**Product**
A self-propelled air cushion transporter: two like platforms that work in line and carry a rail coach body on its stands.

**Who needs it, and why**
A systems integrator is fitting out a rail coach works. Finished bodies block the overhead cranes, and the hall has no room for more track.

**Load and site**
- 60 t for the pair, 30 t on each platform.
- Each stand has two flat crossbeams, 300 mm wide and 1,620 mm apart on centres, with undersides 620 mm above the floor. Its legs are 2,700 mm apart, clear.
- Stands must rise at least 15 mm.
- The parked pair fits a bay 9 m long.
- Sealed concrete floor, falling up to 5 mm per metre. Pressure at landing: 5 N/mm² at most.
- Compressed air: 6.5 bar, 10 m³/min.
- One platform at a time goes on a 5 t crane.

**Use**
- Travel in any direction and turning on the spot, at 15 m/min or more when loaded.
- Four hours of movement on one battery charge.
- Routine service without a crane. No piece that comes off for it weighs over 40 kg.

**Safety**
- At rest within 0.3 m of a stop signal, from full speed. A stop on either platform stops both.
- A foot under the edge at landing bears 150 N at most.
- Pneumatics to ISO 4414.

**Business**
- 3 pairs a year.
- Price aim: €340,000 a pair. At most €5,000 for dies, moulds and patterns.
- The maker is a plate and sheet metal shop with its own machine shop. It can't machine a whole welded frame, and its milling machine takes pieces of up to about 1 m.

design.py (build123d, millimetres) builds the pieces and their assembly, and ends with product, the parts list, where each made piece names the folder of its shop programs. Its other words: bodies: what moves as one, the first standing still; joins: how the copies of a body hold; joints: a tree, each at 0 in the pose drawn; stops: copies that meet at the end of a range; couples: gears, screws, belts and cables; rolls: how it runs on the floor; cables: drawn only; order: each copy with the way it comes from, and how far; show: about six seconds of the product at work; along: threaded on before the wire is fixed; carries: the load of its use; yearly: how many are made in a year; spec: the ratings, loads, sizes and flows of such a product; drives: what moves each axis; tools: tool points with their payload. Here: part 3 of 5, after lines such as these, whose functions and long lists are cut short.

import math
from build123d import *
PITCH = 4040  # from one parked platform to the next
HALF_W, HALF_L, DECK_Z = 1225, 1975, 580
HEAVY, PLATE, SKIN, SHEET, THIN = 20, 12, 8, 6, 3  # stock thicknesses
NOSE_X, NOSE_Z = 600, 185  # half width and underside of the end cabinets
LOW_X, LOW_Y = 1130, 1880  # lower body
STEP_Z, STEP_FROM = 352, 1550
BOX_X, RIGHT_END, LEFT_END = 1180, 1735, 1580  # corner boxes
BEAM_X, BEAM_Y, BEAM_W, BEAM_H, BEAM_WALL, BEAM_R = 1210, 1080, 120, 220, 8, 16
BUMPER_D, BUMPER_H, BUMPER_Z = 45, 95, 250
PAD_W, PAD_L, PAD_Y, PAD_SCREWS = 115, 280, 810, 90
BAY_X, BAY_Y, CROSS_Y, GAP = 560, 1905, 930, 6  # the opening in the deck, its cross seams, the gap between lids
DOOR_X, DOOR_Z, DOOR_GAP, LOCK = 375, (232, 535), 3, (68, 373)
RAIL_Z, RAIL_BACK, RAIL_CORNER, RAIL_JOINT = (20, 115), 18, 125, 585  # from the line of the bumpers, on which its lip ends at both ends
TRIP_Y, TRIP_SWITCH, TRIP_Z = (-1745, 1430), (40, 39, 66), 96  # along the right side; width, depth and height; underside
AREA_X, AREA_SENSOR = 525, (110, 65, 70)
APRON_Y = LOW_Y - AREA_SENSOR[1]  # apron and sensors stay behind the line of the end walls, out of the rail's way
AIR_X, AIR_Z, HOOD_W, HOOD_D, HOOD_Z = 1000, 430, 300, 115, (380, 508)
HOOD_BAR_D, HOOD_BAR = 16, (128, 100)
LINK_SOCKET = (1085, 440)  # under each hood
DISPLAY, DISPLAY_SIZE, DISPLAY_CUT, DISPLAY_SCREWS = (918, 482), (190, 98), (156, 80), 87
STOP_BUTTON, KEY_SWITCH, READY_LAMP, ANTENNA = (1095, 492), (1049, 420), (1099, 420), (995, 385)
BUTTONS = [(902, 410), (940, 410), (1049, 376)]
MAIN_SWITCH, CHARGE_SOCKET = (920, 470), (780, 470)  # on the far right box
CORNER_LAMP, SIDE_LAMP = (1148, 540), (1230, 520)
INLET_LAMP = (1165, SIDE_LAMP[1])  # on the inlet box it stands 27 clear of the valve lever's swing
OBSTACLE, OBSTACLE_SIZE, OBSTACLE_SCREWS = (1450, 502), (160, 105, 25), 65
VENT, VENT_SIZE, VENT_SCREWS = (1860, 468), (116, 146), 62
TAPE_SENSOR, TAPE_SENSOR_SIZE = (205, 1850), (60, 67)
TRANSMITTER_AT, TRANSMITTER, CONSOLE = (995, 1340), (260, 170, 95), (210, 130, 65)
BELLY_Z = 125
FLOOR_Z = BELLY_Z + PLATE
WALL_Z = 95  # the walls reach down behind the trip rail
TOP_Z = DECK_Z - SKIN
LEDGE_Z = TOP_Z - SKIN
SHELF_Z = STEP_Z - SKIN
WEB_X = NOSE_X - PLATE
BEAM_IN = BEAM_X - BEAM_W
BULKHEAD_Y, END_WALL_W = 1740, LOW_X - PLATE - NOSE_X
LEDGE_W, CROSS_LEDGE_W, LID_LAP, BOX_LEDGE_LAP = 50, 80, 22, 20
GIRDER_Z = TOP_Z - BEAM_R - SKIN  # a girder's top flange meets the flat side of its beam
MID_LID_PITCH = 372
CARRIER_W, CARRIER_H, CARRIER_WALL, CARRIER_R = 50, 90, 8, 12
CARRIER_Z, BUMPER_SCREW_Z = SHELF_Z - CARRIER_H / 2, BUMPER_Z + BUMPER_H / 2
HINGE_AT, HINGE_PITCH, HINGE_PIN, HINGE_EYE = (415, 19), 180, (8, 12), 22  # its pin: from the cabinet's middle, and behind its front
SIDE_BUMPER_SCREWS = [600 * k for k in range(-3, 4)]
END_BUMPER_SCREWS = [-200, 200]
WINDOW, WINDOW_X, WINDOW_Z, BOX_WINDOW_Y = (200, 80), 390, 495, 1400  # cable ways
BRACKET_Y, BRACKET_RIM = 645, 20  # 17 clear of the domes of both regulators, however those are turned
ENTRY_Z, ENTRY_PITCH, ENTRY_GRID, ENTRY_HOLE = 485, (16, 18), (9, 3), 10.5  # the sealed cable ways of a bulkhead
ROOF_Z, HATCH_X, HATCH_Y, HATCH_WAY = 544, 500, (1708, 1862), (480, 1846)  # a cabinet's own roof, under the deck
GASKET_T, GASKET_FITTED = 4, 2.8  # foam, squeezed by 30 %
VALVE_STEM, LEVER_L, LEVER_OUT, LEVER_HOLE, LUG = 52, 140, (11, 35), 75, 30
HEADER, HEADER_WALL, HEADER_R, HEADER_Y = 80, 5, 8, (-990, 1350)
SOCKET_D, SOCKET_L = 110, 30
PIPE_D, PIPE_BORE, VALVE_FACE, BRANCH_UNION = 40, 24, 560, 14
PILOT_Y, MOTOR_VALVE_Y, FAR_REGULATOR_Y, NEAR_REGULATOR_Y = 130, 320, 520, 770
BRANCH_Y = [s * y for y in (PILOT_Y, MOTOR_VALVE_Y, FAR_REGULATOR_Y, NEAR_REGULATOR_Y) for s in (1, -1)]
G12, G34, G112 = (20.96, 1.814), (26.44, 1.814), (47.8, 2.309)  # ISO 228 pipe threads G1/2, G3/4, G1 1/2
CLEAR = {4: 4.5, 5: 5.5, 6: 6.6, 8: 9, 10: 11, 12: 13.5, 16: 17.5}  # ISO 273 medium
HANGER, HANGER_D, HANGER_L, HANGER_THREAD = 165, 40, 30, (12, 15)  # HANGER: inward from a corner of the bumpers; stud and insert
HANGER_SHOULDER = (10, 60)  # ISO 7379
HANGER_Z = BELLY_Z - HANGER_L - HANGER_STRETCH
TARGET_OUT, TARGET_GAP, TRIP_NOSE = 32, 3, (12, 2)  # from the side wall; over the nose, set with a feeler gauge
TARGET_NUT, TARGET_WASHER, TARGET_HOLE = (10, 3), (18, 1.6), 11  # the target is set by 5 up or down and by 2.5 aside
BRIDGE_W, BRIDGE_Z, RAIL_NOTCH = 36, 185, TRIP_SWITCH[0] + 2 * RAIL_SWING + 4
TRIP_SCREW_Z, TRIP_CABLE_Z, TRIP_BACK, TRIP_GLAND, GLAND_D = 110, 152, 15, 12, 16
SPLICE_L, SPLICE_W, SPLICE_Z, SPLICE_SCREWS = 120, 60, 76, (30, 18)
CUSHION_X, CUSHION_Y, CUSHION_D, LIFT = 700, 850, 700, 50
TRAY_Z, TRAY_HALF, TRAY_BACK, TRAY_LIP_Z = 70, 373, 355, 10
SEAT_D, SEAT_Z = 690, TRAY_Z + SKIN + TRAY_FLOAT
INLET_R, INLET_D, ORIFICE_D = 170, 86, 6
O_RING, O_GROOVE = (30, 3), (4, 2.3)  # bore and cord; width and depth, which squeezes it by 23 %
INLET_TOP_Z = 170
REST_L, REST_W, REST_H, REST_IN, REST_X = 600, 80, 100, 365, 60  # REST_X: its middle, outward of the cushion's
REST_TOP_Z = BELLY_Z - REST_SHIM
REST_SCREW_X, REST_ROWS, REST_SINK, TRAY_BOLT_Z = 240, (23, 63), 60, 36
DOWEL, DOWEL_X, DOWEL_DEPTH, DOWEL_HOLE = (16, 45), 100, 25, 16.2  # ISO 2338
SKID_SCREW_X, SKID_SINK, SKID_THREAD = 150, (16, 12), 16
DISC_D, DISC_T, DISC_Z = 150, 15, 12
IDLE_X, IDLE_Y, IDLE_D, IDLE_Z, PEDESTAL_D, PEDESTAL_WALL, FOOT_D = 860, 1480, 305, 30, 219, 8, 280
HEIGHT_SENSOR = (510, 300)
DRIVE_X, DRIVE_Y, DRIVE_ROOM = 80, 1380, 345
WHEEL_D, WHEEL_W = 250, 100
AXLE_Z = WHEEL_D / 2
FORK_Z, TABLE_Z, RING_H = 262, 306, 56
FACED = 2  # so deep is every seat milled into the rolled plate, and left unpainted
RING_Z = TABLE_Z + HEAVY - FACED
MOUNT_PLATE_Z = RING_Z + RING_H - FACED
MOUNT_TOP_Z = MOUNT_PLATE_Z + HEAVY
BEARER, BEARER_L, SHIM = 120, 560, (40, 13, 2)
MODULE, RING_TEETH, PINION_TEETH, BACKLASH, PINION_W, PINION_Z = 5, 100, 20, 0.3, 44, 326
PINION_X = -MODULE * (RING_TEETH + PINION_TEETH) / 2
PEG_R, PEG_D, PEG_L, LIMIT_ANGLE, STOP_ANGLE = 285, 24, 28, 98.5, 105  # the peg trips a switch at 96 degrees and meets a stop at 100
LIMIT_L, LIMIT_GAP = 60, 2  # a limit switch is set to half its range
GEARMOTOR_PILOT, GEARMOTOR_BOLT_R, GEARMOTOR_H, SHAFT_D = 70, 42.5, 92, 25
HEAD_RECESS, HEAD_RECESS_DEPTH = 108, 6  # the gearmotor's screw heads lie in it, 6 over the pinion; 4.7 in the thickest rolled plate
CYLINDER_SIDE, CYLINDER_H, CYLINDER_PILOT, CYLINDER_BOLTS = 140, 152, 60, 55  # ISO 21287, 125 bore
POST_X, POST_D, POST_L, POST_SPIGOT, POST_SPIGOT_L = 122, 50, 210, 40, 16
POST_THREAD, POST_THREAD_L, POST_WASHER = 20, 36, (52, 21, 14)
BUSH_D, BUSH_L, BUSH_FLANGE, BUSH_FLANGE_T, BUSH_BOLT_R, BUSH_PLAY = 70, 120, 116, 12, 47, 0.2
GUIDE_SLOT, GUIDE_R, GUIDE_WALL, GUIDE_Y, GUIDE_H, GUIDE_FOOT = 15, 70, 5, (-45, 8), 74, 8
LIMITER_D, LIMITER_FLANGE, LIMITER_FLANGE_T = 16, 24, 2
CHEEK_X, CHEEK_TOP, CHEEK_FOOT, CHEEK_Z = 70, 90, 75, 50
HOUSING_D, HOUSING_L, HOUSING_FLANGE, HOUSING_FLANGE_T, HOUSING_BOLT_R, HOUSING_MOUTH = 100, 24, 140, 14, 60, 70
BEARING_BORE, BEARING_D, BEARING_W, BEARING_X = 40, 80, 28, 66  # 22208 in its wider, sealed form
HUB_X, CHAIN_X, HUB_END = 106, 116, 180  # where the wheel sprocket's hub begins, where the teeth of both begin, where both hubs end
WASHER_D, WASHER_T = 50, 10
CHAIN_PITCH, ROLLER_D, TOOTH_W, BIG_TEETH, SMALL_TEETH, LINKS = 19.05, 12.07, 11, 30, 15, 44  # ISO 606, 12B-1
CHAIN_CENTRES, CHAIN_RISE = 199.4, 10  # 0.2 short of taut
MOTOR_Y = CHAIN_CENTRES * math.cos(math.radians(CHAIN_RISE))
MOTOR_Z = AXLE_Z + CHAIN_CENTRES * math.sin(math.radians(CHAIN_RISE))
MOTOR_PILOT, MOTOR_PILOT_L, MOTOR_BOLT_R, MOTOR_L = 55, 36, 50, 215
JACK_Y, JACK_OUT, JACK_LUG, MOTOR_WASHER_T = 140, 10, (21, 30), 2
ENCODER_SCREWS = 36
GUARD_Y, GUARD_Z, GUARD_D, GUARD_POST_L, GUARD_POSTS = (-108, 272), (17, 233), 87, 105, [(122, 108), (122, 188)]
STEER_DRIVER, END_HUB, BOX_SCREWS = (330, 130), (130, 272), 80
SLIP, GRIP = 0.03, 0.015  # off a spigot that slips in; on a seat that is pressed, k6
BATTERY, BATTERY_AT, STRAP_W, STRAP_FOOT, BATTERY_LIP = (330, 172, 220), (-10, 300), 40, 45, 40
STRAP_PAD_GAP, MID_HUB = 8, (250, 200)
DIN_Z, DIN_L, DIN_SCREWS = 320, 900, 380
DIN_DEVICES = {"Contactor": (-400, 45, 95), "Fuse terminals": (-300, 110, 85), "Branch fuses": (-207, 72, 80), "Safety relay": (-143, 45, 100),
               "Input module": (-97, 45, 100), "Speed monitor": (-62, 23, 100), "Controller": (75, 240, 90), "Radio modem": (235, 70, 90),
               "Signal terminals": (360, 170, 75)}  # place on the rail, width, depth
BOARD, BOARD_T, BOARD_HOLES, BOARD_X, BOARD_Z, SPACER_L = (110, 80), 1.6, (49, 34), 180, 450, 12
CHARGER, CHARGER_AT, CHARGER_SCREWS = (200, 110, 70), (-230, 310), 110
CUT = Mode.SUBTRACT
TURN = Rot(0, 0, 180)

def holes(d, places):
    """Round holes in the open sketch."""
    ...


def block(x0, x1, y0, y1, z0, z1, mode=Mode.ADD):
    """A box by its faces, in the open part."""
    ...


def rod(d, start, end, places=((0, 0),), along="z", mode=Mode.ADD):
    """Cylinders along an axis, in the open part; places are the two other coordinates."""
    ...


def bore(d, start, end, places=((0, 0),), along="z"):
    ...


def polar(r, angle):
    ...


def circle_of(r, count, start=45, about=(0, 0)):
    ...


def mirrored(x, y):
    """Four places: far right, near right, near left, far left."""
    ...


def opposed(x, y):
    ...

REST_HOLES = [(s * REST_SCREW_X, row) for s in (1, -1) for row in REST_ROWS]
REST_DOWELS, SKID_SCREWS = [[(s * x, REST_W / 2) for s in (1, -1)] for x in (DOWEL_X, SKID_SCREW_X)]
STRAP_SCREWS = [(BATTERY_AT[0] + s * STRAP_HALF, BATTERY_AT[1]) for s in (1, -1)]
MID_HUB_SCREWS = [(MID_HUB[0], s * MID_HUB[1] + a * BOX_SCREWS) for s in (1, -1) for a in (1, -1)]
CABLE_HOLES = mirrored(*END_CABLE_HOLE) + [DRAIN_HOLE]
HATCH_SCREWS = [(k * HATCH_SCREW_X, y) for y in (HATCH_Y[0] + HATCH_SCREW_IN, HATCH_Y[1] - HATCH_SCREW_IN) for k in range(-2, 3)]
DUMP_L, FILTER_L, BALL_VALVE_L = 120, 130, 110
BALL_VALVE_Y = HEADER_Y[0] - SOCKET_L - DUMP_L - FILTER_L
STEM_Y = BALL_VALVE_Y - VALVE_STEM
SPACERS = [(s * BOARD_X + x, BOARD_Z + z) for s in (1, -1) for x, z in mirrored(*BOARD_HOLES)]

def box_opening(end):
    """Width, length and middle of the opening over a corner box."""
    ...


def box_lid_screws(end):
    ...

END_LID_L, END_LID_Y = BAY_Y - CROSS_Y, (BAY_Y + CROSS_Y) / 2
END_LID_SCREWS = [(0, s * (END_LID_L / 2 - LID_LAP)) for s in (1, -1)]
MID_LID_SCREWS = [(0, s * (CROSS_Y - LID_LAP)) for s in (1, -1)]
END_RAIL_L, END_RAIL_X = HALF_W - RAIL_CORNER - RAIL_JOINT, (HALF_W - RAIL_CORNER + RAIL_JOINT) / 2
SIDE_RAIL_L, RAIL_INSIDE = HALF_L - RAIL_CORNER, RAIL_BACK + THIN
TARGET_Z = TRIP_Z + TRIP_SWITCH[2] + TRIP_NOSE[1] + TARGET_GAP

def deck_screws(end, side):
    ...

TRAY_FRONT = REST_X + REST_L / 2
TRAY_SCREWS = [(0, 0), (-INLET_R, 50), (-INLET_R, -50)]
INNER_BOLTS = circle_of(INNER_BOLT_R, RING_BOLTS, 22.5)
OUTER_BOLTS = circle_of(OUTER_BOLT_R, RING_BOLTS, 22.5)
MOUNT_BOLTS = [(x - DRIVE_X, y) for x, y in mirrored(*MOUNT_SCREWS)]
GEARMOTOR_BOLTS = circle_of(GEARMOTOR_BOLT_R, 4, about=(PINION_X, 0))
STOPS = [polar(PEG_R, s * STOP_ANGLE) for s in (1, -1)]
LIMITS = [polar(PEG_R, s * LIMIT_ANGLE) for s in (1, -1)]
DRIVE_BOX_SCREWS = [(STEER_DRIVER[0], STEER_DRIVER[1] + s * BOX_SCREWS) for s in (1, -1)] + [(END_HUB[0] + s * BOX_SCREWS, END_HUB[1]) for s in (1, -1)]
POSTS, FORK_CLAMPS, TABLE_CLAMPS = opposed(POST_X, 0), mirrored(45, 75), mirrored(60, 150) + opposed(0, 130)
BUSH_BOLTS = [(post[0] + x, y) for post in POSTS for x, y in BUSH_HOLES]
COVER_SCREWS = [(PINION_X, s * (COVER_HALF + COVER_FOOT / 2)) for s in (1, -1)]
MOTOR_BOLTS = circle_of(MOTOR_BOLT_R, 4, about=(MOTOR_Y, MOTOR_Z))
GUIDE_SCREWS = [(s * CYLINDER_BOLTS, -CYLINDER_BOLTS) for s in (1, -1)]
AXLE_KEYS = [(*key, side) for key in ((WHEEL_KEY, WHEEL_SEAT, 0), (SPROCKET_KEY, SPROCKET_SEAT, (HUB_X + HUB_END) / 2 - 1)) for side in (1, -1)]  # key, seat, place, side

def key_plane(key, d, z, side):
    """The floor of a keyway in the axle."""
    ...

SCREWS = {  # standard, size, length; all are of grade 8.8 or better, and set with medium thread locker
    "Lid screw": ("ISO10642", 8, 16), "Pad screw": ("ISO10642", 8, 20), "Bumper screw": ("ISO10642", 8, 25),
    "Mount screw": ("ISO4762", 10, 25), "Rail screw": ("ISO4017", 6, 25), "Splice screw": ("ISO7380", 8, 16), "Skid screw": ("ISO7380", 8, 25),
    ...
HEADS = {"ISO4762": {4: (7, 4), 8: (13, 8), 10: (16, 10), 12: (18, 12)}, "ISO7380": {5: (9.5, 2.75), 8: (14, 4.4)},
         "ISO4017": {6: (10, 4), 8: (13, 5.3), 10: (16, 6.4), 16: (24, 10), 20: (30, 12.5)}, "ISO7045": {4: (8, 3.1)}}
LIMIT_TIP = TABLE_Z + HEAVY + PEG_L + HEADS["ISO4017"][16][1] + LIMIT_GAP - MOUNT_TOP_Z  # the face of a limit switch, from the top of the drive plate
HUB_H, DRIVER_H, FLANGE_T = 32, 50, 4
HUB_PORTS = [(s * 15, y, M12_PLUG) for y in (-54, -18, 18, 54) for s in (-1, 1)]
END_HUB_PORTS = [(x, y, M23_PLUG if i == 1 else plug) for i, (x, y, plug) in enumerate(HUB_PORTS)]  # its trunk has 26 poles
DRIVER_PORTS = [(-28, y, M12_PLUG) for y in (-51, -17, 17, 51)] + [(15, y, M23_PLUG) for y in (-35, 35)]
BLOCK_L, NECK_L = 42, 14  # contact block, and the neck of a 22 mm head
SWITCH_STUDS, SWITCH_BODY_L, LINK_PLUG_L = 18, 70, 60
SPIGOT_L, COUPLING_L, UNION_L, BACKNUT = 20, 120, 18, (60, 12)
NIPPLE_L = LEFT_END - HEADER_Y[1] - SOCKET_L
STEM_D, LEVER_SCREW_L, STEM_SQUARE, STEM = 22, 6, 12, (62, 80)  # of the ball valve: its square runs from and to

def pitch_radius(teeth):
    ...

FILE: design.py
def make_chain():
    """About the wheel's axis, running toward +x; its side plates are drawn as two bands"""
    big, small = pitch_radius(BIG_TEETH), pitch_radius(SMALL_TEETH)
    leave = math.degrees(math.acos((big - small) / CHAIN_CENTRES))

    def tangent(grow):
        (x0, y0), (x1, y1) = polar(big + grow, leave), polar(small + grow, leave)
        return Vector(x0, y0), Vector(CHAIN_CENTRES + x1, y1)

    on_big, on_small = (180 - leave) * BIG_TEETH / 360, leave * SMALL_TEETH / 360
    rollers = []
    for k in range(LINKS // 2 + 1):
        if k <= on_big:
            x, y = polar(big, 180 - 360 * k / BIG_TEETH)
        elif LINKS / 2 - k <= on_small:
            x, y = circle_of(small, 1, 360 * (LINKS / 2 - k) / SMALL_TEETH, (CHAIN_CENTRES, 0))[0]
        else:
            a, b = tangent(0)
            x, y, _ = a + (b - a) * ((k - on_big) / (LINKS / 2 - on_big - on_small))
        rollers += [(x, y), (x, -y)] if 0 < k < LINKS / 2 else [(x, y)]
    with BuildPart() as part:
        for z in (-2.2, TOOTH_W + 0.4):
            with BuildSketch(Plane.XY.offset(z)):
                for grow, mode in ((8, Mode.ADD), (-8, CUT)):
                    a, b = tangent(grow)
                    with BuildLine():
                        Line(a, b)
                        ThreePointArc(b, (CHAIN_CENTRES + small + grow, 0), (b.X, -b.Y))
                        Line((b.X, -b.Y), (a.X, -a.Y))
                        ThreePointArc((a.X, -a.Y), (-big - grow, 0), a)
                    make_face(mode=mode)
            extrude(amount=1.8, dir=(0, 0, 1))
        rod(ROLLER_D, -0.4, TOOTH_W + 0.4, rollers)
    return part.part


def barrel(d, start, end, nut_z):
    """A threaded barrel along z with its lock nut above nut_z."""
    with BuildPart() as part:
        rod(d, start, end)
        with BuildSketch(Plane.XY.offset(nut_z)):
            RegularPolygon(d / 2 + 3, 6, major_radius=False)
        extrude(amount=4)
    return part.part


def make_limit_switch():
    """Its thread sets it 2 mm over the peg's solid hexagon head, which stays under it as far as the stop"""
    return barrel(12, LIMIT_TIP, LIMIT_TIP + LIMIT_L, 0)


def make_height_sensor():
    """Looks at the floor through the belly plate"""
    return barrel(18, -35, 40, 0)


def make_tape_sensor():
    with BuildPart() as part:
        rod(TAPE_SENSOR_SIZE[0], -TAPE_SENSOR_SIZE[1], 0)
        fillet(part.edges().sort_by(Axis.Z)[0], 12)
        rod(24, 0, 30)
    return part.part


def make_blank_plug():
    """In the place for a tape sensor that a cabinet doesn't use"""
    with BuildPart() as part:
        rod(28, -3, 0)
        rod(24, 0, 8)
        block(-8, 8, -1, 1, -3, -1, CUT)
    return part.part


def field_box(w, h, ports):
    """A sealed box on a flange, with its plugs on top"""
    with BuildPart() as part:
        with BuildSketch():
            RectangleRounded(w, 2 * BOX_SCREWS + 20, 6)
            holes(CLEAR[5], [(0, s * BOX_SCREWS) for s in (1, -1)])
        extrude(amount=FLANGE_T)
        block(-w / 2, w / 2, 10 - BOX_SCREWS, BOX_SCREWS - 10, FLANGE_T, h)
        for x, y, (d, height) in ports:
            rod(d, h, h + height, [(x, y)])
    return part.part


def make_middle_hub():
    return field_box(60, HUB_H, HUB_PORTS)


def make_end_hub():
    return field_box(60, HUB_H, END_HUB_PORTS)


def make_steering_driver():
    return field_box(100, DRIVER_H, DRIVER_PORTS)


def make_battery():
    length, w, h = BATTERY
    with BuildPart() as part:
        block(-w / 2, w / 2, -length / 2, length / 2, 0, h)
        rod(34, h, h + 15, [(0, s * (length / 2 - 30)) for s in (1, -1)])  # the posts, in their rubber covers
    return part.part


def make_charger():
    w, h, depth = CHARGER
    with BuildPart() as part:
        block(-w / 2, w / 2, -h / 2, h / 2, 0, depth)
        block(-CHARGER_SCREWS - 10, CHARGER_SCREWS + 10, -20, 20, 0, 2)
        bore(CLEAR[5], 0, 2, opposed(CHARGER_SCREWS, 0))
    return part.part

def make_din_rail():
    """EN 60715 top hat rail, 35 x 7.5"""
    half = [(13.5, 0), (13.5, 6.5), (17.5, 6.5), (17.5, 7.5), (12.5, 7.5), (12.5, 1)]
    with BuildPart() as part:
        with BuildSketch(Plane.YZ):
            Polygon(*half, *[(-y, z) for y, z in reversed(half)], align=None)
        extrude(amount=DIN_L / 2, both=True)
        bore(CLEAR[5], 0, 1, opposed(DIN_SCREWS, 0))
    return part.part


def make_din_device(name):
    """A housing whose sprung foot snaps behind the rail's flanges"""
    _, w, depth = DIN_DEVICES[name]
    with BuildPart() as part:
        block(-w / 2, w / 2, -50, 50, 7.5, depth - 15)
        block(-w / 2, w / 2, -30, 30, depth - 15, depth)
        for s in (1, -1):
            with BuildSketch(Plane.YZ):
                Polygon(*[(s * y, z) for y, z in ((17.6, 7.5), (17.6, 6.45), (17, 6.45), (17.6, 4), (19, 4), (19, 7.5))], align=None)
            extrude(amount=w / 2, both=True)
    return part.part


def hexagon_spacer(d, flats, length):
    """A stud below and a tapped hole above, each two diameters long"""
    with BuildPart() as part:
        with BuildSketch():
            RegularPolygon(flats / 2, 6, major_radius=False)
        extrude(amount=length)
        rod(d, -2 * d, 0)
        bore(d, length - 2 * d, length)
    return part.part


def make_board_spacer():
    return hexagon_spacer(4, 7, SPACER_L)


def make_guard_post():
    return hexagon_spacer(8, 13, GUARD_POST_L)


def make_display():
    w, h = DISPLAY_SIZE
    with BuildPart() as part:
        with BuildSketch():
            RectangleRounded(w, h, 4)
            holes(CLEAR[5], opposed(DISPLAY_SCREWS, 0))
        extrude(amount=SHEET)
        block(-74, 74, -36, 36, SHEET - 1.5, SHEET, CUT)
        block(1 - DISPLAY_CUT[0] / 2, DISPLAY_CUT[0] / 2 - 1, 1 - DISPLAY_CUT[1] / 2, DISPLAY_CUT[1] / 2 - 1, -45, 0)
    return part.part


def make_obstacle_sensor():
    w, h, depth = OBSTACLE_SIZE
    with BuildPart() as part:
        with BuildSketch():
            RectangleRounded(w, h, 8)
        extrude(amount=depth)
        block(-48, 48, -38, 38, depth - 2, depth, CUT)
        rod(18, -20, 0)
        bore(CLEAR[5], 0, depth, opposed(OBSTACLE_SCREWS, 0))
        bore(11, SHEET, depth, opposed(OBSTACLE_SCREWS, 0))
    return part.part


def panel_head(*steps):
    """The head of a 22 mm panel unit, from (diameter, height) steps; its neck is threaded for the contact block."""
    with BuildPart() as part:
        rod(22, -NECK_L, 0)
        z = 0
        for d, h in steps:
            rod(d, z, z + h)
            z += h
        chamfer(part.edges().sort_by(Axis.Z)[-1], 2)
    return part.part


def make_stop_button():
    return panel_head((30, 8), (22, 10), (44, 14))


def make_push_button():
    return panel_head((29, 8), (22, 4))


def make_key_switch():
    return panel_head((29, 10), (16, 14))


def make_lamp():
    return panel_head((29, 5), (26, 10))


def make_main_switch():
    return panel_head((64, 8), (44, 22))


def make_charge_socket():
    return panel_head((48, 6), (38, 20))


def make_link_socket():
    """With its plug"""
    return panel_head((32, 6), (26, LINK_PLUG_L - 6))


def make_corner_lamp():
    with BuildPart() as part:
        with BuildSketch():
            RectangleRounded(32, 58, 6)
        extrude(amount=14)
        rod(22, -NECK_L, 0)
    return part.part


def make_contact_block():
    """Screws onto the neck of a head from behind the panel"""
    with BuildPart() as part:
        rod(30, 0, 12)
        block(-15, 15, -17, 17, 12, BLOCK_L)
        bore(22, 0, NECK_L - SHEET + 2)
    return part.part


def make_switch_body():
    """The contacts of the main switch, on its neck behind the panel; each M8 stud takes the lug of a 10 mm2 cable under a cover"""
    with BuildPart() as part:
        rod(34, 0, 12)
        block(-34, 34, -30, 30, 12, SWITCH_BODY_L - 20)
        rod(18, SWITCH_BODY_L - 20, SWITCH_BODY_L, opposed(SWITCH_STUDS, 0))
        bore(22, 0, NECK_L - SHEET + 2)
    return part.part


def make_antenna():
    """A quarter-wave stub on an angled foot, which stands out along z; the stub rises along y and ends 5 under the deck."""
    with BuildPart() as part:
        rod(16, -16, 0)
        rod(26, 0, 8)
        rod(18, 8, 40)
        rod(24, -26, 26, [(0, 40)], "y")
        rod(12, 26, 60, [(0, 40)], "y")
        rod(5, 60, DECK_Z - 5 - ANTENNA[1], [(0, 40)], "y")
    return part.part


# ---------------------------------------------------------------- where each copy lies in one platform
PLATFORMS = [Pos(0, 0, 0), Pos(0, PITCH, 0)]
OVER, TO_X = Rot(180, 0, 0), Rot(0, 90, 0)


def both(*places):
    """The places, then the same half a turn round the platform's middle."""
    return [*places, *(TURN * p for p in places)]


def each(outer, inner):
    return [a * b for a in outer for b in inner]


def spots(points, z=0, turn=Rot(0, 0, 0)):
    return [Pos(x, y, z) * turn for x, y in points]


def lengthwise(x):
    """A plane at x that looks toward +x, with y and the height as its coordinates."""
    return Plane.YZ.offset(x).location


def crosswise(y):
    """A plane at y that looks toward -y, with x and the height as its coordinates."""
    return Plane.XZ.offset(-y).location


def corners(x, y, z):
    return both(Pos(x, y, z), Pos(x, -y, z))


AT_END = Rot(0, 0, -90)  # turns what lies along the right side to the near end
NEAR_FACE, RIGHT_FACE, CHEEK_FACE = crosswise(-HALF_L), lengthwise(BOX_X), lengthwise(NOSE_X)
CONTROL_FACE, CHARGING_FACE = crosswise(-RIGHT_END), TURN * crosswise(-RIGHT_END)
LEFT_FACES = [crosswise(-LEFT_END), TURN * crosswise(-LEFT_END)]
CONTROLS, CHARGING = both(crosswise(-BULKHEAD_Y))
CUSHIONS = corners(CUSHION_X, CUSHION_Y, 0)
DRIVES = both(Pos(DRIVE_X, DRIVE_Y, 0))
AXLE = Pos(0, 0, AXLE_Z) * TO_X
MOTOR = Pos(CHEEK_X, MOTOR_Y, MOTOR_Z) * TO_X
PINION = Pos(PINION_X, 0, 0) * Rot(0, 0, 180 / PINION_TEETH)
HOUSINGS = [AXLE * Pos(0, 0, CHEEK_X + HEAVY), AXLE * OVER * Pos(0, 0, CHEEK_X + HEAVY)]
STEP_AT = ((BOX_X + NOSE_X) / 2, (HALF_L - BUMPER_D + STEP_FROM) / 2)
RAIL_CORNERS = both(Pos(HALF_W, HALF_L, 0), Pos(HALF_W, -HALF_L, 0) * AT_END)
END_WALLS = both(*[crosswise(PLATE - LOW_Y) * Pos(s * (NOSE_X + END_WALL_W / 2), 0) for s in (1, -1)])
FAR_CHARGING = [(-x, z) for x, z in (STOP_BUTTON, MAIN_SWITCH, CHARGE_SOCKET)]
HOODS = [Pos(-AIR_X, -LEFT_END, HOOD_Z[0]), Pos(-AIR_X, LEFT_END, HOOD_Z[0]) * TURN]
HINGES = [(Pos(s * HINGE_AT[0], HINGE_AT[1] - HALF_L, (sum(DOOR_Z) + a * HINGE_PITCH) / 2), Rot(0, 90 - 90 * s, 0)) for s in (1, -1) for a in (1, -1)]  # place, hand
TRANSMITTER_PLACE = PLATFORMS[1] * Pos(*TRANSMITTER_AT, DECK_Z)
JACK = Pos(CHEEK_X + HEAVY, 0, MOTOR_Z)
SPLICES = both(*[plane.location for s in (1, -1) for plane in (Plane((HALF_W - RAIL_INSIDE, s * SIDE_RAIL_L, SPLICE_Z), (0, -s, 0), (-1, 0, 0)),
                                                               Plane((RAIL_JOINT, s * (HALF_L - RAIL_INSIDE), SPLICE_Z), (-1, 0, 0), (0, -s, 0)))])


def in_drives(*places):
    return each(DRIVES, places)


def box_lid(end, side):
    x, y = box_opening(end)[2]
    return [Pos(side * x, y, TOP_Z)]


def both_ends(z):
    """A plate of the deck at one end, then the same turned over at the other."""
    return [Pos(0, 0, z), Pos(0, 0, z + SKIN) * OVER]


def on_branches(*distances):
    return [Pos(-VALVE_FACE, s * y, AIR_Z) for y in distances for s in (1, -1)]


def at_ends(x, y, z):
    """Four places at the ends, x either side of the middle: near right, near left, far left, far right."""
    return both(Pos(x, -y, z) * AT_END, Pos(-x, -y, z) * AT_END)


AT = {
    "Belly plate": [Pos(0, 0, BELLY_Z)],
    "Web": both(lengthwise(WEB_X)),
    "Side wall": both(lengthwise(LOW_X - PLATE)),
    "End wall": END_WALLS,
    "Cross plate": [crosswise(y + PLATE / 2) for y in (-CROSS_Y, 0, CROSS_Y)],
    "Bulkhead": both(crosswise(PLATE - BULKHEAD_Y)),
    "Cable bracket": both(*[crosswise(s * BRACKET_Y + PLATE / 2) for s in (1, -1)]),
    "Cabinet roof": both(Pos(0, 0, ROOF_Z)),
    "Rib": both(*[crosswise(y + PLATE / 2) for y in (-CROSS_Y, 0, CROSS_Y)]),
    "Girder plate": corners((NOSE_X + BEAM_IN) / 2, CROSS_Y / 2, GIRDER_Z),
    "Main beam": both(Pos(BEAM_X - BEAM_W / 2, 0, STEP_Z + BEAM_H / 2)),
    "Beam cap": both(*[Pos(BEAM_X - BEAM_W / 2, 0, STEP_Z + BEAM_H / 2) * turn * crosswise(SKIN - BEAM_Y) for turn in both(Pos())]),
    "Lifting socket": corners(BEAM_X - PAD_W / 2, PAD_Y, STEP_Z),
    "Side carrier": both(Pos(LOW_X + CARRIER_W / 2, 0, CARRIER_Z)),
    "End carrier": at_ends(STEP_AT[0], LOW_Y + CARRIER_W / 2, CARRIER_Z),
    "Shelf": both(Pos((BOX_X + BEAM_IN) / 2, 0, SHELF_Z)),
    "Step": corners(*STEP_AT, SHELF_Z),
    "Wear plate": [Pos(-STEP_AT[0], s * (LEFT_END + 138), STEP_Z) for s in (1, -1)],
    "Control box": [Pos(BOX_X, -RIGHT_END, STEP_Z)],
    "Charging box": [Pos(BOX_X, RIGHT_END, STEP_Z) * TURN],
    "Inlet box": [Pos(-BOX_X, -LEFT_END, STEP_Z)],
    "Outlet box": [Pos(-BOX_X, LEFT_END, STEP_Z) * TURN],
    "Lock lug": [Pos(-BOX_X, STEM_Y - 1.5 * SHEET, AIR_Z + LEVER_HOLE) * TURN * crosswise(0)],
    "Hood": HOODS,
    "Hood floor": each(HOODS, [Pos(0, 0, -SHEET)]),
    "Hood bar": each(HOODS, [Pos(s * HOOD_BAR[0], -HOOD_BAR[1]) for s in (1, -1)]),
    "Cabinet front": both(Pos(0, -HALF_L, NOSE_Z)),
    "Apron": both(Pos(0, -APRON_Y, WALL_Z)),
    "Door stop": both(NEAR_FACE * Pos(0, 0, -SHEET - SKIN)),
    "Deck rim": both_ends(TOP_Z),
    "Long ledge": both(Pos(WEB_X - LEDGE_W / 2, 0, LEDGE_Z)),
    "Cross ledge": [Pos(0, 0, LEDGE_Z), *both(Pos(0, CROSS_Y, LEDGE_Z), Pos(0, BAY_Y, LEDGE_Z) * TURN)],
    "Long box ledge": both_ends(LEDGE_Z),
    "Short box ledge": each([TURN], both_ends(LEDGE_Z))[::-1],
    "Bearer": both(*[Pos(WEB_X, s * DRIVE_Y, MOUNT_PLATE_Z - SHIM[2]) * Plane((0, 0, 0), (-1, 0, 0), (0, -1, 0)).location for s in (1, -1)]),
    "Chamber ring": each(CUSHIONS, [Pos(0, 0, SEAT_Z + SKIN)]),
    "Chamber floor": each(CUSHIONS, [Pos(0, 0, SEAT_Z)]),
    "Seat ring": each(CUSHIONS, [Pos(0, 0, SEAT_Z)]),
    "Inlet pipe": each(CUSHIONS, [Pos(-INLET_R, 0, SEAT_Z)]),
    "Pedestal": corners(IDLE_X, IDLE_Y, IDLE_Z + PLATE),
    "Pedestal foot": corners(IDLE_X, IDLE_Y, IDLE_Z),
    "Air header": [Pos(-AIR_X, 0, AIR_Z)],
    "Header socket": [Pos(-AIR_X, HEADER_Y[0], AIR_Z) * Rot(90, 0, 0), Pos(-AIR_X, HEADER_Y[1], AIR_Z) * Rot(-90, 0, 0)],
    "Branch pipe": [Pos(HEADER / 2 - AIR_X, y, AIR_Z) * TO_X for y in BRANCH_Y],

    "End lid": corners(BAY_X / 2, END_LID_Y, TOP_Z),
    "Middle lid": [Pos(s * MID_LID_PITCH, 0, TOP_Z) for s in (1, 0, -1)],
    "Long box lid": box_lid(RIGHT_END, 1),
    "Short box lid": box_lid(LEFT_END, -1),
    "Right deck": [Pos(0, 0, TOP_Z)],
    "Left deck": [Pos(0, 0, TOP_Z)],
    "Lap strip": both(Pos(0, END_LID_Y, LEDGE_Z)) + spots(mirrored(MID_LID_PITCH / 2, CROSS_Y / 2), LEDGE_Z),
    "Hatch gasket": both(Pos(0, 0, ROOF_Z + SKIN)),
    "Hatch": both(Pos(0, 0, ROOF_Z + SKIN + GASKET_FITTED)),
    "Load pad": corners(BEAM_X - PAD_W / 2, PAD_Y, DECK_Z),
    "Door gasket": both(NEAR_FACE * Pos(0, 0, -SHEET), NEAR_FACE * Pos(0, 0, GASKET_T - SHEET) * Rot(0, 180, 0)),
    "Door": both(NEAR_FACE * Pos(0, 0, GASKET_FITTED - SHEET), NEAR_FACE * Pos(0, 0, GASKET_FITTED) * Rot(0, 180, 0)),
    "Hinge lug": both(*[place * Pos(0, 0, -SKIN / 2) for place, _ in HINGES]),
    "Hinge arm": both(*[place * hand for place, hand in HINGES]),
    "Door lock": both(*[NEAR_FACE * Pos(s * LOCK[0], LOCK[1], GASKET_FITTED) for s in (1, -1)]),
    "Vent": both(*[CHEEK_FACE * Pos(s * VENT[0], VENT[1]) for s in (1, -1)]),
    "Side bumper bar": both(Pos(BOX_X + SKIN, 0, BUMPER_SCREW_Z) * TO_X),
    "End bumper bar": each(at_ends(STEP_AT[0], HALF_L - BUMPER_D + SKIN, BUMPER_SCREW_Z), [TO_X]),
    "Side bumper": both(Pos(BOX_X, 0, BUMPER_SCREW_Z)),
    "End bumper": both(*[Pos(s * STEP_AT[0], BUMPER_D - HALF_L, BUMPER_SCREW_Z) * AT_END * hand for s, hand in ((1, Pos()), (-1, OVER))]),
    "Rail hanger": each(RAIL_CORNERS, [Pos(-HANGER, -HANGER, HANGER_Z)]),
    "Side rail": both(Pos(HALF_W, 0, 0)),
    "Second side rail": both(Pos(HALF_W, 0, 0)),
    "End rail": both(Pos(END_RAIL_X, HALF_L, 0) * TURN * AT_END, Pos(END_RAIL_X, -HALF_L, 0) * AT_END),
    "Middle rail": both(Pos(0, -HALF_L, 0) * AT_END),
    "Rail corner": each(RAIL_CORNERS, [Pos(0, 0, RAIL_Z[0] + THIN)]),
    "Corner plate": [corner * Pos(0, 0, z) * hand for corner, hand in zip(RAIL_CORNERS, 2 * [Pos(), Plane((0, 0, THIN), (0, 1, 0), (0, 0, -1)).location])
                     for z in (RAIL_Z[0], RAIL_Z[1] - THIN)],
    "Hanger plate": each(RAIL_CORNERS, [Pos(0, 0, HANGER_Z - HANGER_SHOULDER[1])]),
    "Splice": SPLICES,
    "Target bridge": both(*[Pos(LOW_X + TARGET_OUT, y, 0) for y in TRIP_Y]),

    "Rest": each(CUSHIONS, [Pos(REST_X, REST_IN, 0), Pos(REST_X, -REST_IN, 0) * TURN]),
    "Tray": CUSHIONS,
    "Cushion backing": CUSHIONS,
    "Cushion diaphragm": CUSHIONS,
    "Clamp disc": each(CUSHIONS, [Pos(0, 0, DISC_Z + DISC_T) * OVER]),
    "Inlet seal": each(CUSHIONS, [Pos(-INLET_R, 0, SEAT_Z)]),
    "O-ring": each(CUSHIONS, [Pos(-INLET_R, 0, TRAY_Z - O_GROOVE[1] + O_RING[1] / 2)]),
    "Exhaust valve": each(CUSHIONS, [Pos(-INLET_R, 0, INLET_TOP_Z)]),
    "Hose fitting": corners(IDLE_X, IDLE_Y, FLOOR_Z),
    "Idle cushion": corners(IDLE_X, IDLE_Y, 0),

    "Regulator": on_branches(NEAR_REGULATOR_Y, FAR_REGULATOR_Y),
    "Motor valve": on_branches(MOTOR_VALVE_Y),
    "Pilot block": on_branches(PILOT_Y),
    "Dump valve": [Pos(-AIR_X, HEADER_Y[0] - SOCKET_L, AIR_Z)],
    "Air filter": [Pos(-AIR_X, HEADER_Y[0] - SOCKET_L - DUMP_L, AIR_Z)],
    "Ball valve": [Pos(-AIR_X, BALL_VALVE_Y, AIR_Z)],
    "Valve lever": [Pos(-AIR_X, STEM_Y, AIR_Z)],
    "Hose coupling": [Pos(-AIR_X, -LEFT_END, AIR_Z)],
    "Hose socket": [Pos(-AIR_X, -LEFT_END, AIR_Z)],
    "Outlet coupling": [Pos(-AIR_X, LEFT_END, AIR_Z) * TURN],

    "Drive plate": in_drives(Pos(0, 0, MOUNT_PLATE_Z)),
    "Inner ring": in_drives(Pos(0, 0, RING_Z)),
    "Toothed ring": in_drives(Pos(0, 0, RING_Z)),
    "Steering gearmotor": in_drives(Pos(PINION_X, 0, MOUNT_TOP_Z)),
    "Steering shaft": in_drives(PINION * Pos(0, 0, MOUNT_TOP_Z)),
    "Pinion": in_drives(PINION * Pos(0, 0, PINION_Z)),
    "Pinion guard": DRIVES,
    "Steering encoder": in_drives(Pos(PINION_X, 0, MOUNT_TOP_Z + GEARMOTOR_H)),
    "Limit switch": in_drives(*spots(LIMITS, MOUNT_TOP_Z)),
    "Steering driver": in_drives(Pos(*STEER_DRIVER, MOUNT_TOP_Z)),
    "End hub": in_drives(Pos(*END_HUB, MOUNT_TOP_Z) * Rot(0, 0, 90)),
    "Stop sleeve": in_drives(Pos(PEG_R, 0, TABLE_Z + HEAVY), *spots(STOPS, MOUNT_PLATE_Z, OVER)),
    "Turntable": in_drives(Pos(0, 0, TABLE_Z)),
    "Guide bush": in_drives(*both(Pos(POST_X, 0, TABLE_Z + FACED))),
    "Press cylinder": in_drives(Pos(0, 0, RING_Z)),
    "Press piston": in_drives(Pos(0, 0, FORK_Z + HEAVY - FACED)),
    "Line guide": in_drives(Pos(0, 0, RING_Z + CYLINDER_H)),
    "Fork plate": in_drives(Pos(0, 0, FORK_Z)),
    "Motor cheek": in_drives(lengthwise(CHEEK_X)),
    "Plain cheek": in_drives(TURN * lengthwise(CHEEK_X)),
    "Jack lug": in_drives(JACK * crosswise(JACK_Y + PLATE)),
    "Guide post": in_drives(*spots(POSTS, FORK_Z + HEAVY - FACED)),
    "Post washer": in_drives(*spots(POSTS, FORK_Z, OVER)),
    "Bearing housing": in_drives(*HOUSINGS),
    "Bearing cup": in_drives(*each(HOUSINGS, [Pos(0, 0, -HOUSING_L)])),
    "Bearing cone": in_drives(*each(HOUSINGS, [Pos(0, 0, -HOUSING_L)])),
    "Axle": in_drives(AXLE),
    "Wheel": in_drives(AXLE),
    "Wheel key": in_drives(*[AXLE * key_plane(*key).location for key in AXLE_KEYS[:2]]),
    "Sprocket key": in_drives(*[AXLE * key_plane(*key).location for key in AXLE_KEYS[2:]]),
    "Inner spacer": in_drives(AXLE * Pos(0, 0, WHEEL_W / 2)),
    "Outer spacer": in_drives(AXLE * Pos(0, 0, BEARING_X + BEARING_W)),
    "Wheel sprocket": in_drives(AXLE * Pos(0, 0, CHAIN_X)),
    "Air motor": in_drives(MOTOR),
    "Motor shaft": in_drives(MOTOR),
    "Motor sprocket": in_drives(MOTOR * Pos(0, 0, CHAIN_X - CHEEK_X)),
    "Wheel encoder": in_drives(MOTOR * Pos(0, 0, -MOTOR_L) * Rot(0, 0, -90) * OVER),
    "Chain": in_drives(AXLE * Pos(0, 0, CHAIN_X) * Rot(0, 0, 90 + CHAIN_RISE)),
    "Guard post": in_drives(*each([lengthwise(CHEEK_X + HEAVY)], spots(GUARD_POSTS))),
    "Chain guard": in_drives(lengthwise(CHEEK_X + HEAVY + GUARD_POST_L)),
    "End washer": in_drives(PINION * Pos(0, 0, PINION_Z) * OVER, AXLE * Pos(0, 0, HUB_END), MOTOR * Pos(0, 0, HUB_END - CHEEK_X)),

    "Battery": [Pos(BATTERY_AT[0] + s * BATTERY[1] / 2, BATTERY_AT[1], FLOOR_Z + THIN) for s in (1, -1)],
    "Battery tray": [Pos(*BATTERY_AT, FLOOR_Z)],
    "Battery strap": [Pos(*BATTERY_AT, FLOOR_Z)],
    "Strap pad": [Pos(*BATTERY_AT, FLOOR_Z + THIN + BATTERY[2] + STRAP_PAD_GAP - PLATE)],
    "Middle hub": [Pos(MID_HUB[0], s * MID_HUB[1], FLOOR_Z) for s in (1, -1)],
    "Charger": [CHARGING * Pos(*CHARGER_AT)],
    "DIN rail": [CONTROLS * Pos(0, DIN_Z)],
    **{name: [CONTROLS * Pos(x, DIN_Z)] for name, (x, _, _) in DIN_DEVICES.items()},
    "Board spacer": each([CONTROLS], spots(SPACERS)),
    "Valve amplifier": [CONTROLS * Pos(s * BOARD_X, BOARD_Z, SPACER_L) for s in (1, -1)],
    "Height sensor": corners(*HEIGHT_SENSOR, FLOOR_Z),
    "Trip switch": both(*[Pos(LOW_X, y, TRIP_Z) for y in TRIP_Y]),
    "Area sensor": at_ends(AREA_X, APRON_Y, NOSE_Z - AREA_SENSOR[2]),
    "Tape sensor": [Pos(-TAPE_SENSOR[0], s * TAPE_SENSOR[1], NOSE_Z) for s in (1, -1)],
    "Blank plug": [Pos(TAPE_SENSOR[0], s * TAPE_SENSOR[1], NOSE_Z) for s in (1, -1)],
    "Obstacle sensor": both(*[RIGHT_FACE * Pos(s * OBSTACLE[0], OBSTACLE[1]) for s in (1, -1)]),
    "Side lamp": [turn * RIGHT_FACE * Pos(s * y, z)
                  for turn, s, (y, z) in ((Pos(), 1, SIDE_LAMP), (Pos(), -1, SIDE_LAMP), (TURN, 1, INLET_LAMP), (TURN, -1, SIDE_LAMP))],
    "Corner lamp": [LEFT_FACES[0] * Pos(-CORNER_LAMP[0], CORNER_LAMP[1]), LEFT_FACES[1] * Pos(*CORNER_LAMP)],
    "Link socket": [LEFT_FACES[0] * Pos(-LINK_SOCKET[0], LINK_SOCKET[1]), LEFT_FACES[1] * Pos(*LINK_SOCKET)],
    "Display": [CONTROL_FACE * Pos(*DISPLAY)],
    "Stop button": [CONTROL_FACE * Pos(*STOP_BUTTON), CHARGING_FACE * Pos(*FAR_CHARGING[0])],
    "Push button": each([CONTROL_FACE], spots(BUTTONS)),
    "Key switch": [CONTROL_FACE * Pos(*KEY_SWITCH)],
    "Ready lamp": [CONTROL_FACE * Pos(*READY_LAMP)],
    "Main switch": [CHARGING_FACE * Pos(*FAR_CHARGING[1])],
    "Charge socket": [CHARGING_FACE * Pos(*FAR_CHARGING[2])],
    "Antenna": [CONTROL_FACE * Pos(*ANTENNA)],
}
PANEL_HEADS = ["Side lamp", "Corner lamp", "Stop button", "Push button", "Key switch", "Ready lamp", "Charge socket", "Link socket"]


def on(name, points, z, turn=Rot(0, 0, 0)):
    """Places on every copy of a piece, in that piece's coordinates."""
    return each(AT[name], spots(points, z, turn))


BUMPER_BUSHES = [p for name, screws in (("Side bumper bar", SIDE_BUMPER_SCREWS), ("End bumper bar", END_BUMPER_SCREWS))
                 for p in on(name, [(0, y) for y in screws], -SKIN)]
TARGET_WASHERS = each(AT["Target bridge"], [Pos(0, 0, BRIDGE_Z - THIN) * OVER, Pos(0, 0, BRIDGE_Z)])
AT |= {
    "Contact block": [p for name in PANEL_HEADS for p in on(name, [(0, 0)], -SHEET, OVER)],
    "Switch body": on("Main switch", [(0, 0)], -SHEET, OVER),
    "Antenna nut": on("Antenna", [(0, 0)], -SHEET, OVER),
    "Backnut": each(AT["Hose coupling"] + AT["Outlet coupling"], [Rot(90, 0, 0), Pos(0, SHEET, 0) * Rot(-90, 0, 0)]),
    "Lever screw": on("Valve lever", [(-sum(STEM) / 2, 0)], STEM_SQUARE / 2 + LEVER_SCREW_L),
    "Grommet": on("Web", [(s * BOX_WINDOW_Y, WINDOW_Z) for s in (1, -1)], 0) + on("Cross plate", [(s * WINDOW_X, WINDOW_Z) for s in (1, -1)], 0)
    + on("Cable bracket", [(WINDOW_X, WINDOW_Z)], 0),
    "Cable entry": on("Bulkhead", [(s * WINDOW_X, ENTRY_Z) for s in (1, -1)], 0),
    "Round grommet": on("Belly plate", CABLE_HOLES, 0),
    "Lid screw": on("End lid", END_LID_SCREWS, SKIN) + on("Middle lid", MID_LID_SCREWS, SKIN)
    + on("Long box lid", box_lid_screws(RIGHT_END), SKIN) + on("Short box lid", box_lid_screws(LEFT_END), SKIN)
    + on("Right deck", deck_screws(RIGHT_END, 1), SKIN) + on("Left deck", deck_screws(LEFT_END, -1), SKIN),
    "Pad screw": on("Load pad", [(0, s * PAD_SCREWS) for s in (1, -1)], PLATE),
    "Bumper bush": BUMPER_BUSHES,
    "Bumper screw": each(BUMPER_BUSHES, [Pos(0, 0, 2 * SKIN)]),
    "Hatch screw": on("Hatch", HATCH_SCREWS, THIN),
    "Mount screw": on("Trip switch", [(TRIP_BACK, 0)], TRIP_SCREW_Z - TRIP_Z, TO_X) + on("Area sensor", [(AREA_SENSOR[1] / 2, 0)], AREA_SENSOR[2] + SHEET),
    "Rail screw": on("Target bridge", [(0, 0)], TARGET_Z + HEADS["ISO4017"][6][1], OVER),
    "Rail washer": TARGET_WASHERS,
    "Rail nut": each(TARGET_WASHERS, [Pos(0, 0, TARGET_WASHER[1])]),
    "Splice screw": on("Splice", [(SPLICE_SCREWS[0], s * SPLICE_SCREWS[1]) for s in (1, -1)], -THIN, OVER),
    "Hanger screw": on("Rail hanger", [(0, 0)], 0, OVER),
    "Rest screw": on("Rest", REST_HOLES, REST_SINK, OVER),
    "Rest dowel": on("Rest", REST_DOWELS, REST_TOP_Z - DOWEL_DEPTH),
    "Rest shim": on("Rest", [(0, 0)], REST_TOP_Z),
    "Skid": on("Rest", [(0, REST_W / 2)], 0),
    "Skid screw": on("Rest", SKID_SCREWS, SKID_SINK[1], OVER),
    "Tray bolt": on("Tray", [(TRAY_FRONT, s * (REST_IN + REST_ROWS[0])) for s in (1, -1)], TRAY_BOLT_Z, TO_X),
    "Cushion screw": on("Tray", TRAY_SCREWS, TRAY_Z + SKIN),
    "Disc screw": on("Clamp disc", [(0, 0)], DISC_T),
    "Drive screw": on("Drive plate", MOUNT_BOLTS, HEAVY),
    "Shim": on("Drive plate", MOUNT_BOLTS, -SHIM[2]),
    "Ring screw": in_drives(*spots(INNER_BOLTS, MOUNT_TOP_Z), *spots(OUTER_BOLTS, TABLE_Z, OVER)),
    "Cylinder screw": on("Turntable", mirrored(CYLINDER_BOLTS, CYLINDER_BOLTS), 0, OVER),
    "Compression limiter": on("Line guide", GUIDE_SCREWS, 0),
    "Guide screw": on("Line guide", GUIDE_SCREWS, GUIDE_FOOT + LIMITER_FLANGE_T),
    "Rod screw": on("Fork plate", [(0, 0)], 0, OVER),
    "Post screw": on("Post washer", [(0, 0)], POST_WASHER[2]),
    "Cover screw": on("Pinion guard", COVER_SCREWS, MOUNT_PLATE_Z - THIN, OVER),
    "Bush screw": on("Turntable", BUSH_BOLTS, FACED - BUSH_FLANGE_T, OVER),
    "Housing screw": on("Bearing housing", circle_of(HOUSING_BOLT_R, 4), HOUSING_FLANGE_T),
    "Motor washer": on("Motor cheek", MOTOR_BOLTS, HEAVY),
    "Motor screw": on("Motor cheek", MOTOR_BOLTS, HEAVY + MOTOR_WASHER_T),
    "Jack screw": in_drives(JACK * crosswise(MOTOR_Y - MOTOR_PILOT / 2 + SLIP - SCREWS["Jack screw"][2]) * Pos(JACK_OUT, 0)),

    "Jack nut": on("Jack lug", [(JACK_OUT, 0)], PLATE),
    "Gearmotor screw": on("Drive plate", GEARMOTOR_BOLTS, HEAD_RECESS_DEPTH, OVER),
    "Guard screw": on("Chain guard", GUARD_POSTS, THIN),
    "Peg screw": on("Stop sleeve", [(0, 0)], PEG_L),
    "Shaft screw": on("End washer", [(0, 0)], WASHER_T),
    "Encoder screw": [p for pair in zip(AT["Steering encoder"], AT["Wheel encoder"]) for p in each(pair, spots(opposed(ENCODER_SCREWS, 0), FLANGE_T))],
    "Box screw": on("Drive plate", DRIVE_BOX_SCREWS, HEAVY + FLANGE_T),
    "Hub screw": spots(MID_HUB_SCREWS, FLOOR_Z + FLANGE_T),
    "Front screw": on("Vent", [(0, s * VENT_SCREWS) for s in (1, -1)], SHEET) + on("Display", opposed(DISPLAY_SCREWS, 0), SHEET)
    + on("Obstacle sensor", opposed(OBSTACLE_SCREWS, 0), SHEET),
    "Cabinet screw": on("DIN rail", opposed(DIN_SCREWS, 0), 1) + on("Charger", opposed(CHARGER_SCREWS, 0), 2),
    "Strap screw": spots(STRAP_SCREWS, FLOOR_Z + THIN),
    "Board screw": on("Board spacer", [(0, 0)], SPACER_L + BOARD_T),
}


def copies(name, shape):
    """Every copy of a piece, the near platform's first."""
    return [platform * place * shape for platform in PLATFORMS for place in AT[name]]


# ---------------------------------------------------------------- what each piece is
GREEN, GREY, PALE, BLACK = "#9db42c paint", "#6f6f70 paint", "#8c8886 paint", "#343236 rubber"
S355, S235, ALU_SHEET = "structural steel S355", "mild steel S235", "aluminium 5052-H32"
FRAME_PLATES = ["Belly plate", "Web", "Side wall", "End wall", "Cross plate", "Bulkhead", "Rib", "Main beam", "Beam cap", "Side carrier",
                "End carrier", "Shelf", "Step", "Wear plate", "Girder plate", "Deck rim", "Long ledge", "Cross ledge", "Long box ledge",
                "Short box ledge", "Bearer", "Chamber ring", "Chamber floor", "Seat ring", "Inlet pipe", "Pedestal", "Pedestal foot", "Air header",
                "Header socket", "Branch pipe", "Door stop", "Lifting socket", "Cable bracket", "Cabinet roof"]
FRAME_SHEETS = ["Control box", "Charging box", "Inlet box", "Outlet box", "Lock lug", "Hood", "Hood floor", "Cabinet front", "Battery tray"]
MADE = {
    **dict.fromkeys(FRAME_PLATES, (S355, GREEN)),
    **dict.fromkeys(FRAME_SHEETS + ["Door", "Hatch"], (S235, GREEN)),
    **dict.fromkeys(["Side rail", "Second side rail", "End rail"], (ALU_SHEET, GREEN)),
    **dict.fromkeys(["End lid", "Middle lid", "Long box lid", "Short box lid", "Right deck", "Left deck"], (ALU_SHEET, GREEN)),
    **dict.fromkeys(["Side bumper bar", "End bumper bar"], ("aluminium 6061-T6", "aluminium")),
    **dict.fromkeys(["Rail corner", "Corner plate", "Hanger plate"], (ALU_SHEET, GREY)),
    **dict.fromkeys(["Battery strap", "Chain guard", "Pinion guard", "Bumper bush", "Rest shim"], (S235, "zinc steel")),
    **dict.fromkeys(["Load pad", "Rest", "Drive plate", "Turntable", "Fork plate", "Motor cheek", "Plain cheek", "Jack lug"], (S355, GREY)),
    **dict.fromkeys(["Side bumper", "End bumper"], ("rubber EPDM", BLACK)),
    **dict.fromkeys(["Hatch gasket", "Door gasket", "Strap pad"], ("foam", "black foam")),
    **dict.fromkeys(["Bearing housing", "Inner spacer", "Outer spacer", "Stop sleeve", "End washer", "Post washer"], ("steel C45", "blackened steel")),
    "Apron": (S235, GREY),
    "Lap strip": ("aluminium 6061-T6", GREEN),
    "Hood bar": (S235, PALE),
    "Middle rail": (ALU_SHEET, PALE),
    "Splice": ("aluminium 6061-T6", GREY),
    "Target bridge": (ALU_SHEET, "black paint"),
    "Skid": ("acetal (POM)", "white plastic"),
    "Tray": (ALU_SHEET, "aluminium"),
    "Line guide": ("PA12", "black plastic"),
    "Clamp disc": ("aluminium 6061-T6", "aluminium"),
    "Guide post": ("hardened shaft steel", "steel"),
    "Guide bush": ("phosphor bronze", "bronze"),
    "Axle": ("alloy steel 42CrMo4", "steel"),
    "Pinion": ("alloy steel 42CrMo4", "steel"),
    "Valve amplifier": ("FR4", "green"),
}
COARSE = {4: 0.7, 5: 0.8, 8: 1.25, 10: 1.5, 12: 1.75, 16: 2}


def thread(male, size, start, end):
    d, pitch = size if isinstance(size, tuple) else (size, COARSE[size])
    return {"male": male, "d": d, "pitch": pitch, "from": list(start), "to": list(end)}


def tapped(size, points, start, end):
    return [thread(False, size, (x, y, start), (x, y, end)) for x, y in points]


def stud(size, start, end):
    return [thread(True, size, (0, 0, start), (0, 0, end))]


def bought(name, material, finish, grams, threads=()):
    return {"bought": name, "material": material, "finish": finish, "grams": grams, **({"threads": list(threads)} if threads else {})}


def ported(length):
    return [thread(True, G112, (0, 0, 0), (0, SPIGOT_L, 0)), thread(False, G112, (0, -length, 0), (0, SPIGOT_L + 4 - length, 0))]


AIR_BEARING = "air bearing 700 mm, pneumatic diaphragm lift actuator, 12.7 t at 4.1 bar, 50 mm lift"
SLEWING_RING = "sealed ball slewing bearing 406 mm, 100 outer teeth of module 5"
GEARMOTOR = "worm gear motor 24 V 200 W, 100:1, self-locking, 50 N m"
CYLINDER = "compact air cylinder ISO 21287, 125 bore x 70 stroke"
AIR_MOTOR = "reversible vane air motor 1.3 kW at 2500 rpm with 50:1 planetary reducer"
ROLLER_BEARING = "sealed spherical roller bearing BS2-2208-2RS, 40 x 80 x 28"
INLET_COUPLING = "safety hose coupling DN 38: plug on a long bulkhead nipple G1 1/2, self-closing socket with hose tail"
REMOTE = "portable radio remote control transmitter 433 MHz with two sticks, stop button and its own battery"
VALVE_PORT = [thread(True, G34, (-BRANCH_UNION, 0, 0), (-BRANCH_UNION - 16, 0, 0))]
NIPPLE = [thread(True, G112, (0, -BACKNUT[1], 0), (0, NIPPLE_L + SPIGOT_L, 0))]
NECK = stud((22, 1), 0, -NECK_L)
BOUGHT = {
    **{name: {"bought": f"{standard} M{d}x{length}"} for name, (standard, d, length) in SCREWS.items()},
    "Rod screw": bought("countersunk socket screw ISO 10642, 16 x 45", "steel", "blackened steel", 85, stud(16, -9, -45)),
    "Rail nut": {"bought": "ISO4035 M6"},
    "Rail washer": bought("large washer ISO 7093, 6.4 x 18", "steel", "zinc steel", 3),
    "Rest dowel": {"bought": "ISO2338 {}x{}".format(*DOWEL)},
    "Hanger screw": bought("shoulder screw ISO 7379, 10 x 60, M8", "steel", "blackened steel", 50, stud(8, 0, -13)),
    "Jack nut": {"bought": "ISO4032 M8"},
    "Motor washer": {"bought": "ISO7089 M10"},
    "Lever screw": {"bought": f"ISO4026 M5x{LEVER_SCREW_L}"},
    "Tray bolt": bought("shoulder screw ISO 7379, 12 x 10, M10", "steel", "blackened steel", 35, stud(10, 0, -16)),
    "Antenna nut": bought("thin nut ISO 4035, 16 x 1.5", "steel", "zinc steel", 18, tapped((16, 1.5), [(0, 0)], 0, 8)),
    "Backnut": bought("backnut G1 1/2", "steel", "zinc steel", 130, tapped(G112, [(0, 0)], 0, BACKNUT[1])),
    "Compression limiter": bought("flanged compression limiter for M12, 16 x 8", "steel", "zinc steel", 9),
    "Shim": bought("laminated peel shim 40 x 13, 2 thick", "steel", "steel", 17),
    "Blank plug": bought("blanking plug 24 x 1.5", "PA6", "#6f6f70 plastic", 6, stud((24, 1.5), 0, 8)),
    "O-ring": {"bought": "ORING 30x3", "material": "rubber NBR"},
    "Door lock": bought("captive screw lock M8 with square drive", "steel", "blackened steel", 20, stud(8, 0, -SHEET - GASKET_FITTED - SKIN)),
    "Hinge lug": bought("weld-on frame part of a concealed lift-off hinge, with 8 mm pin", S235, GREEN, 120),
    "Hinge arm": bought("weld-on door part of a concealed lift-off hinge, 90 degrees", S235, GREEN, 180),
    "Transmitter": bought(REMOTE, "PA6-GF30", "#b8922c plastic", 1500),
    "Transmitter console": bought(REMOTE, "PA6-GF30", "black plastic", 700),
    "Vent": bought("cabinet vent grille with filter mat, 116 x 146", "ABS", "#3c4038 plastic", 90),
    "Grommet": bought("edge protection grommet for a 200 x 80 slot", "rubber EPDM", BLACK, 40),
    "Round grommet": bought("cable grommet for a 24 mm hole in 12 mm plate", "rubber EPDM", BLACK, 5),
    "Cable entry": bought("membrane cable entry plate IP65 for a 200 x 80 slot, 27 ways", "rubber EPDM", BLACK, 130),
    "Inlet seal": bought("pressure-energised face lip seal 70 x 38, 10 bar", "rubber NBR", "black rubber", 25),
    "Rail hanger": bought("rubber-metal mount 40 x 30, 55 Shore A, M8 stud and insert", "rubber NR", "black rubber", 85,
                          stud(8, BELLY_Z - HANGER_Z, BELLY_Z - HANGER_Z + HANGER_THREAD[0]) + tapped(8, [(0, 0)], 0, HANGER_THREAD[1])),
    "Cushion backing": bought(AIR_BEARING, "aluminium", "aluminium", 9000,
                              tapped(8, TRAY_SCREWS, TRAY_Z, TRAY_Z - 21) + tapped(10, [(0, 0)], DISC_Z + DISC_T, DISC_Z + DISC_T + 20)),
    "Cushion diaphragm": bought(AIR_BEARING, "rubber CR", "#2a4f9e rubber", 2000),
    "Idle cushion": bought("air bearing 305 mm, 1.8 t, with G1/2 hollow stud", "rubber CR", "#2a4f9e rubber", 2500, stud(G12, IDLE_Z, IDLE_Z + PLATE)),
    "Hose fitting": bought("push-in hose fitting G1/2 for 10 mm hose", "brass", "brass", 50, stud(G12, 0, -10)),
    "Exhaust valve": bought("quick exhaust valve G3/4 with silencer and swivel tail for 19 mm hose", "aluminium", "aluminium", 600, stud(G34, 0, -16)),
    "Regulator": bought("proportional pressure regulator G3/4 with union, 0 to 4 bar, relieving, 24 V, coil of 24 ohm for 0.63 A, with pressure sensor",
                        "aluminium", "aluminium", 1600, VALVE_PORT),
    "Motor valve": bought("proportional 5/3 valve G3/4 with union, sprung to its closed centre, 24 V, two coils of 24 ohm for 0.63 A, with silencers",
                          "aluminium", "aluminium", 2000, VALVE_PORT),
    "Pilot block": bought("valve block G3/4 with union, 24 V 20 W: check valve, relieving press regulator, 5/2 press valve and hand vent for the press cylinder; two idle cushion valves, "
                          "each with a regulator of 0 to 2 bar and a relief valve", "aluminium", "aluminium", 3000, VALVE_PORT),
    "Dump valve": bought("safety dump valve G1 1/2 with union, 24 V 12 W, with silencer and pressure switch", "aluminium", "aluminium", 3800, ported(DUMP_L)),
    "Air filter": bought("top-loading compressed air filter G1 1/2 with union and automatic drain", "aluminium", "#2d5fa0 paint", 3000, ported(FILTER_L)),
    "Ball valve": bought("self-venting 3/2 ball valve G1 1/2 with union", "brass", "brass", 1500, ported(BALL_VALVE_L)),
    "Valve lever": bought("lockable lever with stem extension for a ball valve", "steel", "#343236 paint", 600,
                          tapped(5, [(-sum(STEM) / 2, 0)], STEM_D / 2, STEM_SQUARE / 2)),
    "Hose coupling": bought(INLET_COUPLING, "steel", "zinc steel", 2000, NIPPLE),
    "Hose socket": bought(INLET_COUPLING, "steel", "zinc steel", 1500),
    "Outlet coupling": bought("self-closing safety coupling socket DN 38 on a long bulkhead nipple G1 1/2", "steel", "zinc steel", 3400, NIPPLE),
    "Inner ring": bought(SLEWING_RING, "steel", "steel", 16000, tapped(12, INNER_BOLTS, RING_H, RING_H - 32)),
    "Toothed ring": bought(SLEWING_RING, "steel", "steel", 23000, tapped(12, OUTER_BOLTS, 0, 32)),
    "Steering gearmotor": bought(GEARMOTOR, "aluminium", "#2d5fa0 paint", 7500, tapped(8, circle_of(GEARMOTOR_BOLT_R, 4), 0, 20)
                                 + tapped(4, opposed(ENCODER_SCREWS, 0), GEARMOTOR_H, GEARMOTOR_H - 12)),
    "Steering shaft": bought(GEARMOTOR, "steel", "steel", 1100, tapped(10, [(0, 0)], PINION_Z + 1 - MOUNT_TOP_Z, PINION_Z + 23 - MOUNT_TOP_Z)),
    "Steering encoder": bought("absolute multiturn encoder 58 mm, hollow shaft, 24 V", "aluminium", "aluminium", 350),
    "Wheel encoder": bought("sin/cos safety encoder 58 mm, hollow shaft, 24 V", "aluminium", "aluminium", 300),
    "Limit switch": bought("inductive limit sensor M12, 4 mm, 24 V", "brass", "chrome", 40, stud((12, 1), 0, LIMIT_TIP)),
    "Steering driver": bought("DC servo driver 24 V 12 A, 20 A peak, IP65, with M23 power plugs for 30 A", "aluminium", "#30343a paint", 900),
    "End hub": bought("distribution hub 24 V, 7 two-channel M12 ports and an M23 trunk of 26 poles", "PBT-GF30", "#d8a020 plastic", 450),
    "Middle hub": bought("M12 distribution hub, 8 ports, 24 V", "PBT-GF30", "#d8a020 plastic", 400),
    "Press cylinder": bought(CYLINDER, "aluminium", "aluminium", 4600, tapped(12, mirrored(CYLINDER_BOLTS, CYLINDER_BOLTS), 0, 30)
                             + tapped(12, GUIDE_SCREWS, CYLINDER_H, CYLINDER_H - 18)),
    "Press piston": bought(CYLINDER, "steel", "chrome", 1700, tapped(16, [(0, 0)], 0, 32)),
    "Air motor": bought(AIR_MOTOR, "steel", "#30343a paint", 9500, tapped(10, circle_of(MOTOR_BOLT_R, 4), 0, -14)
                        + tapped(4, opposed(0, ENCODER_SCREWS), -MOTOR_L, 12 - MOTOR_L)),
    "Motor shaft": bought(AIR_MOTOR, "steel", "steel", 1400, tapped(10, [(0, 0)], HUB_END - CHEEK_X - 1, HUB_END - CHEEK_X - 23)),
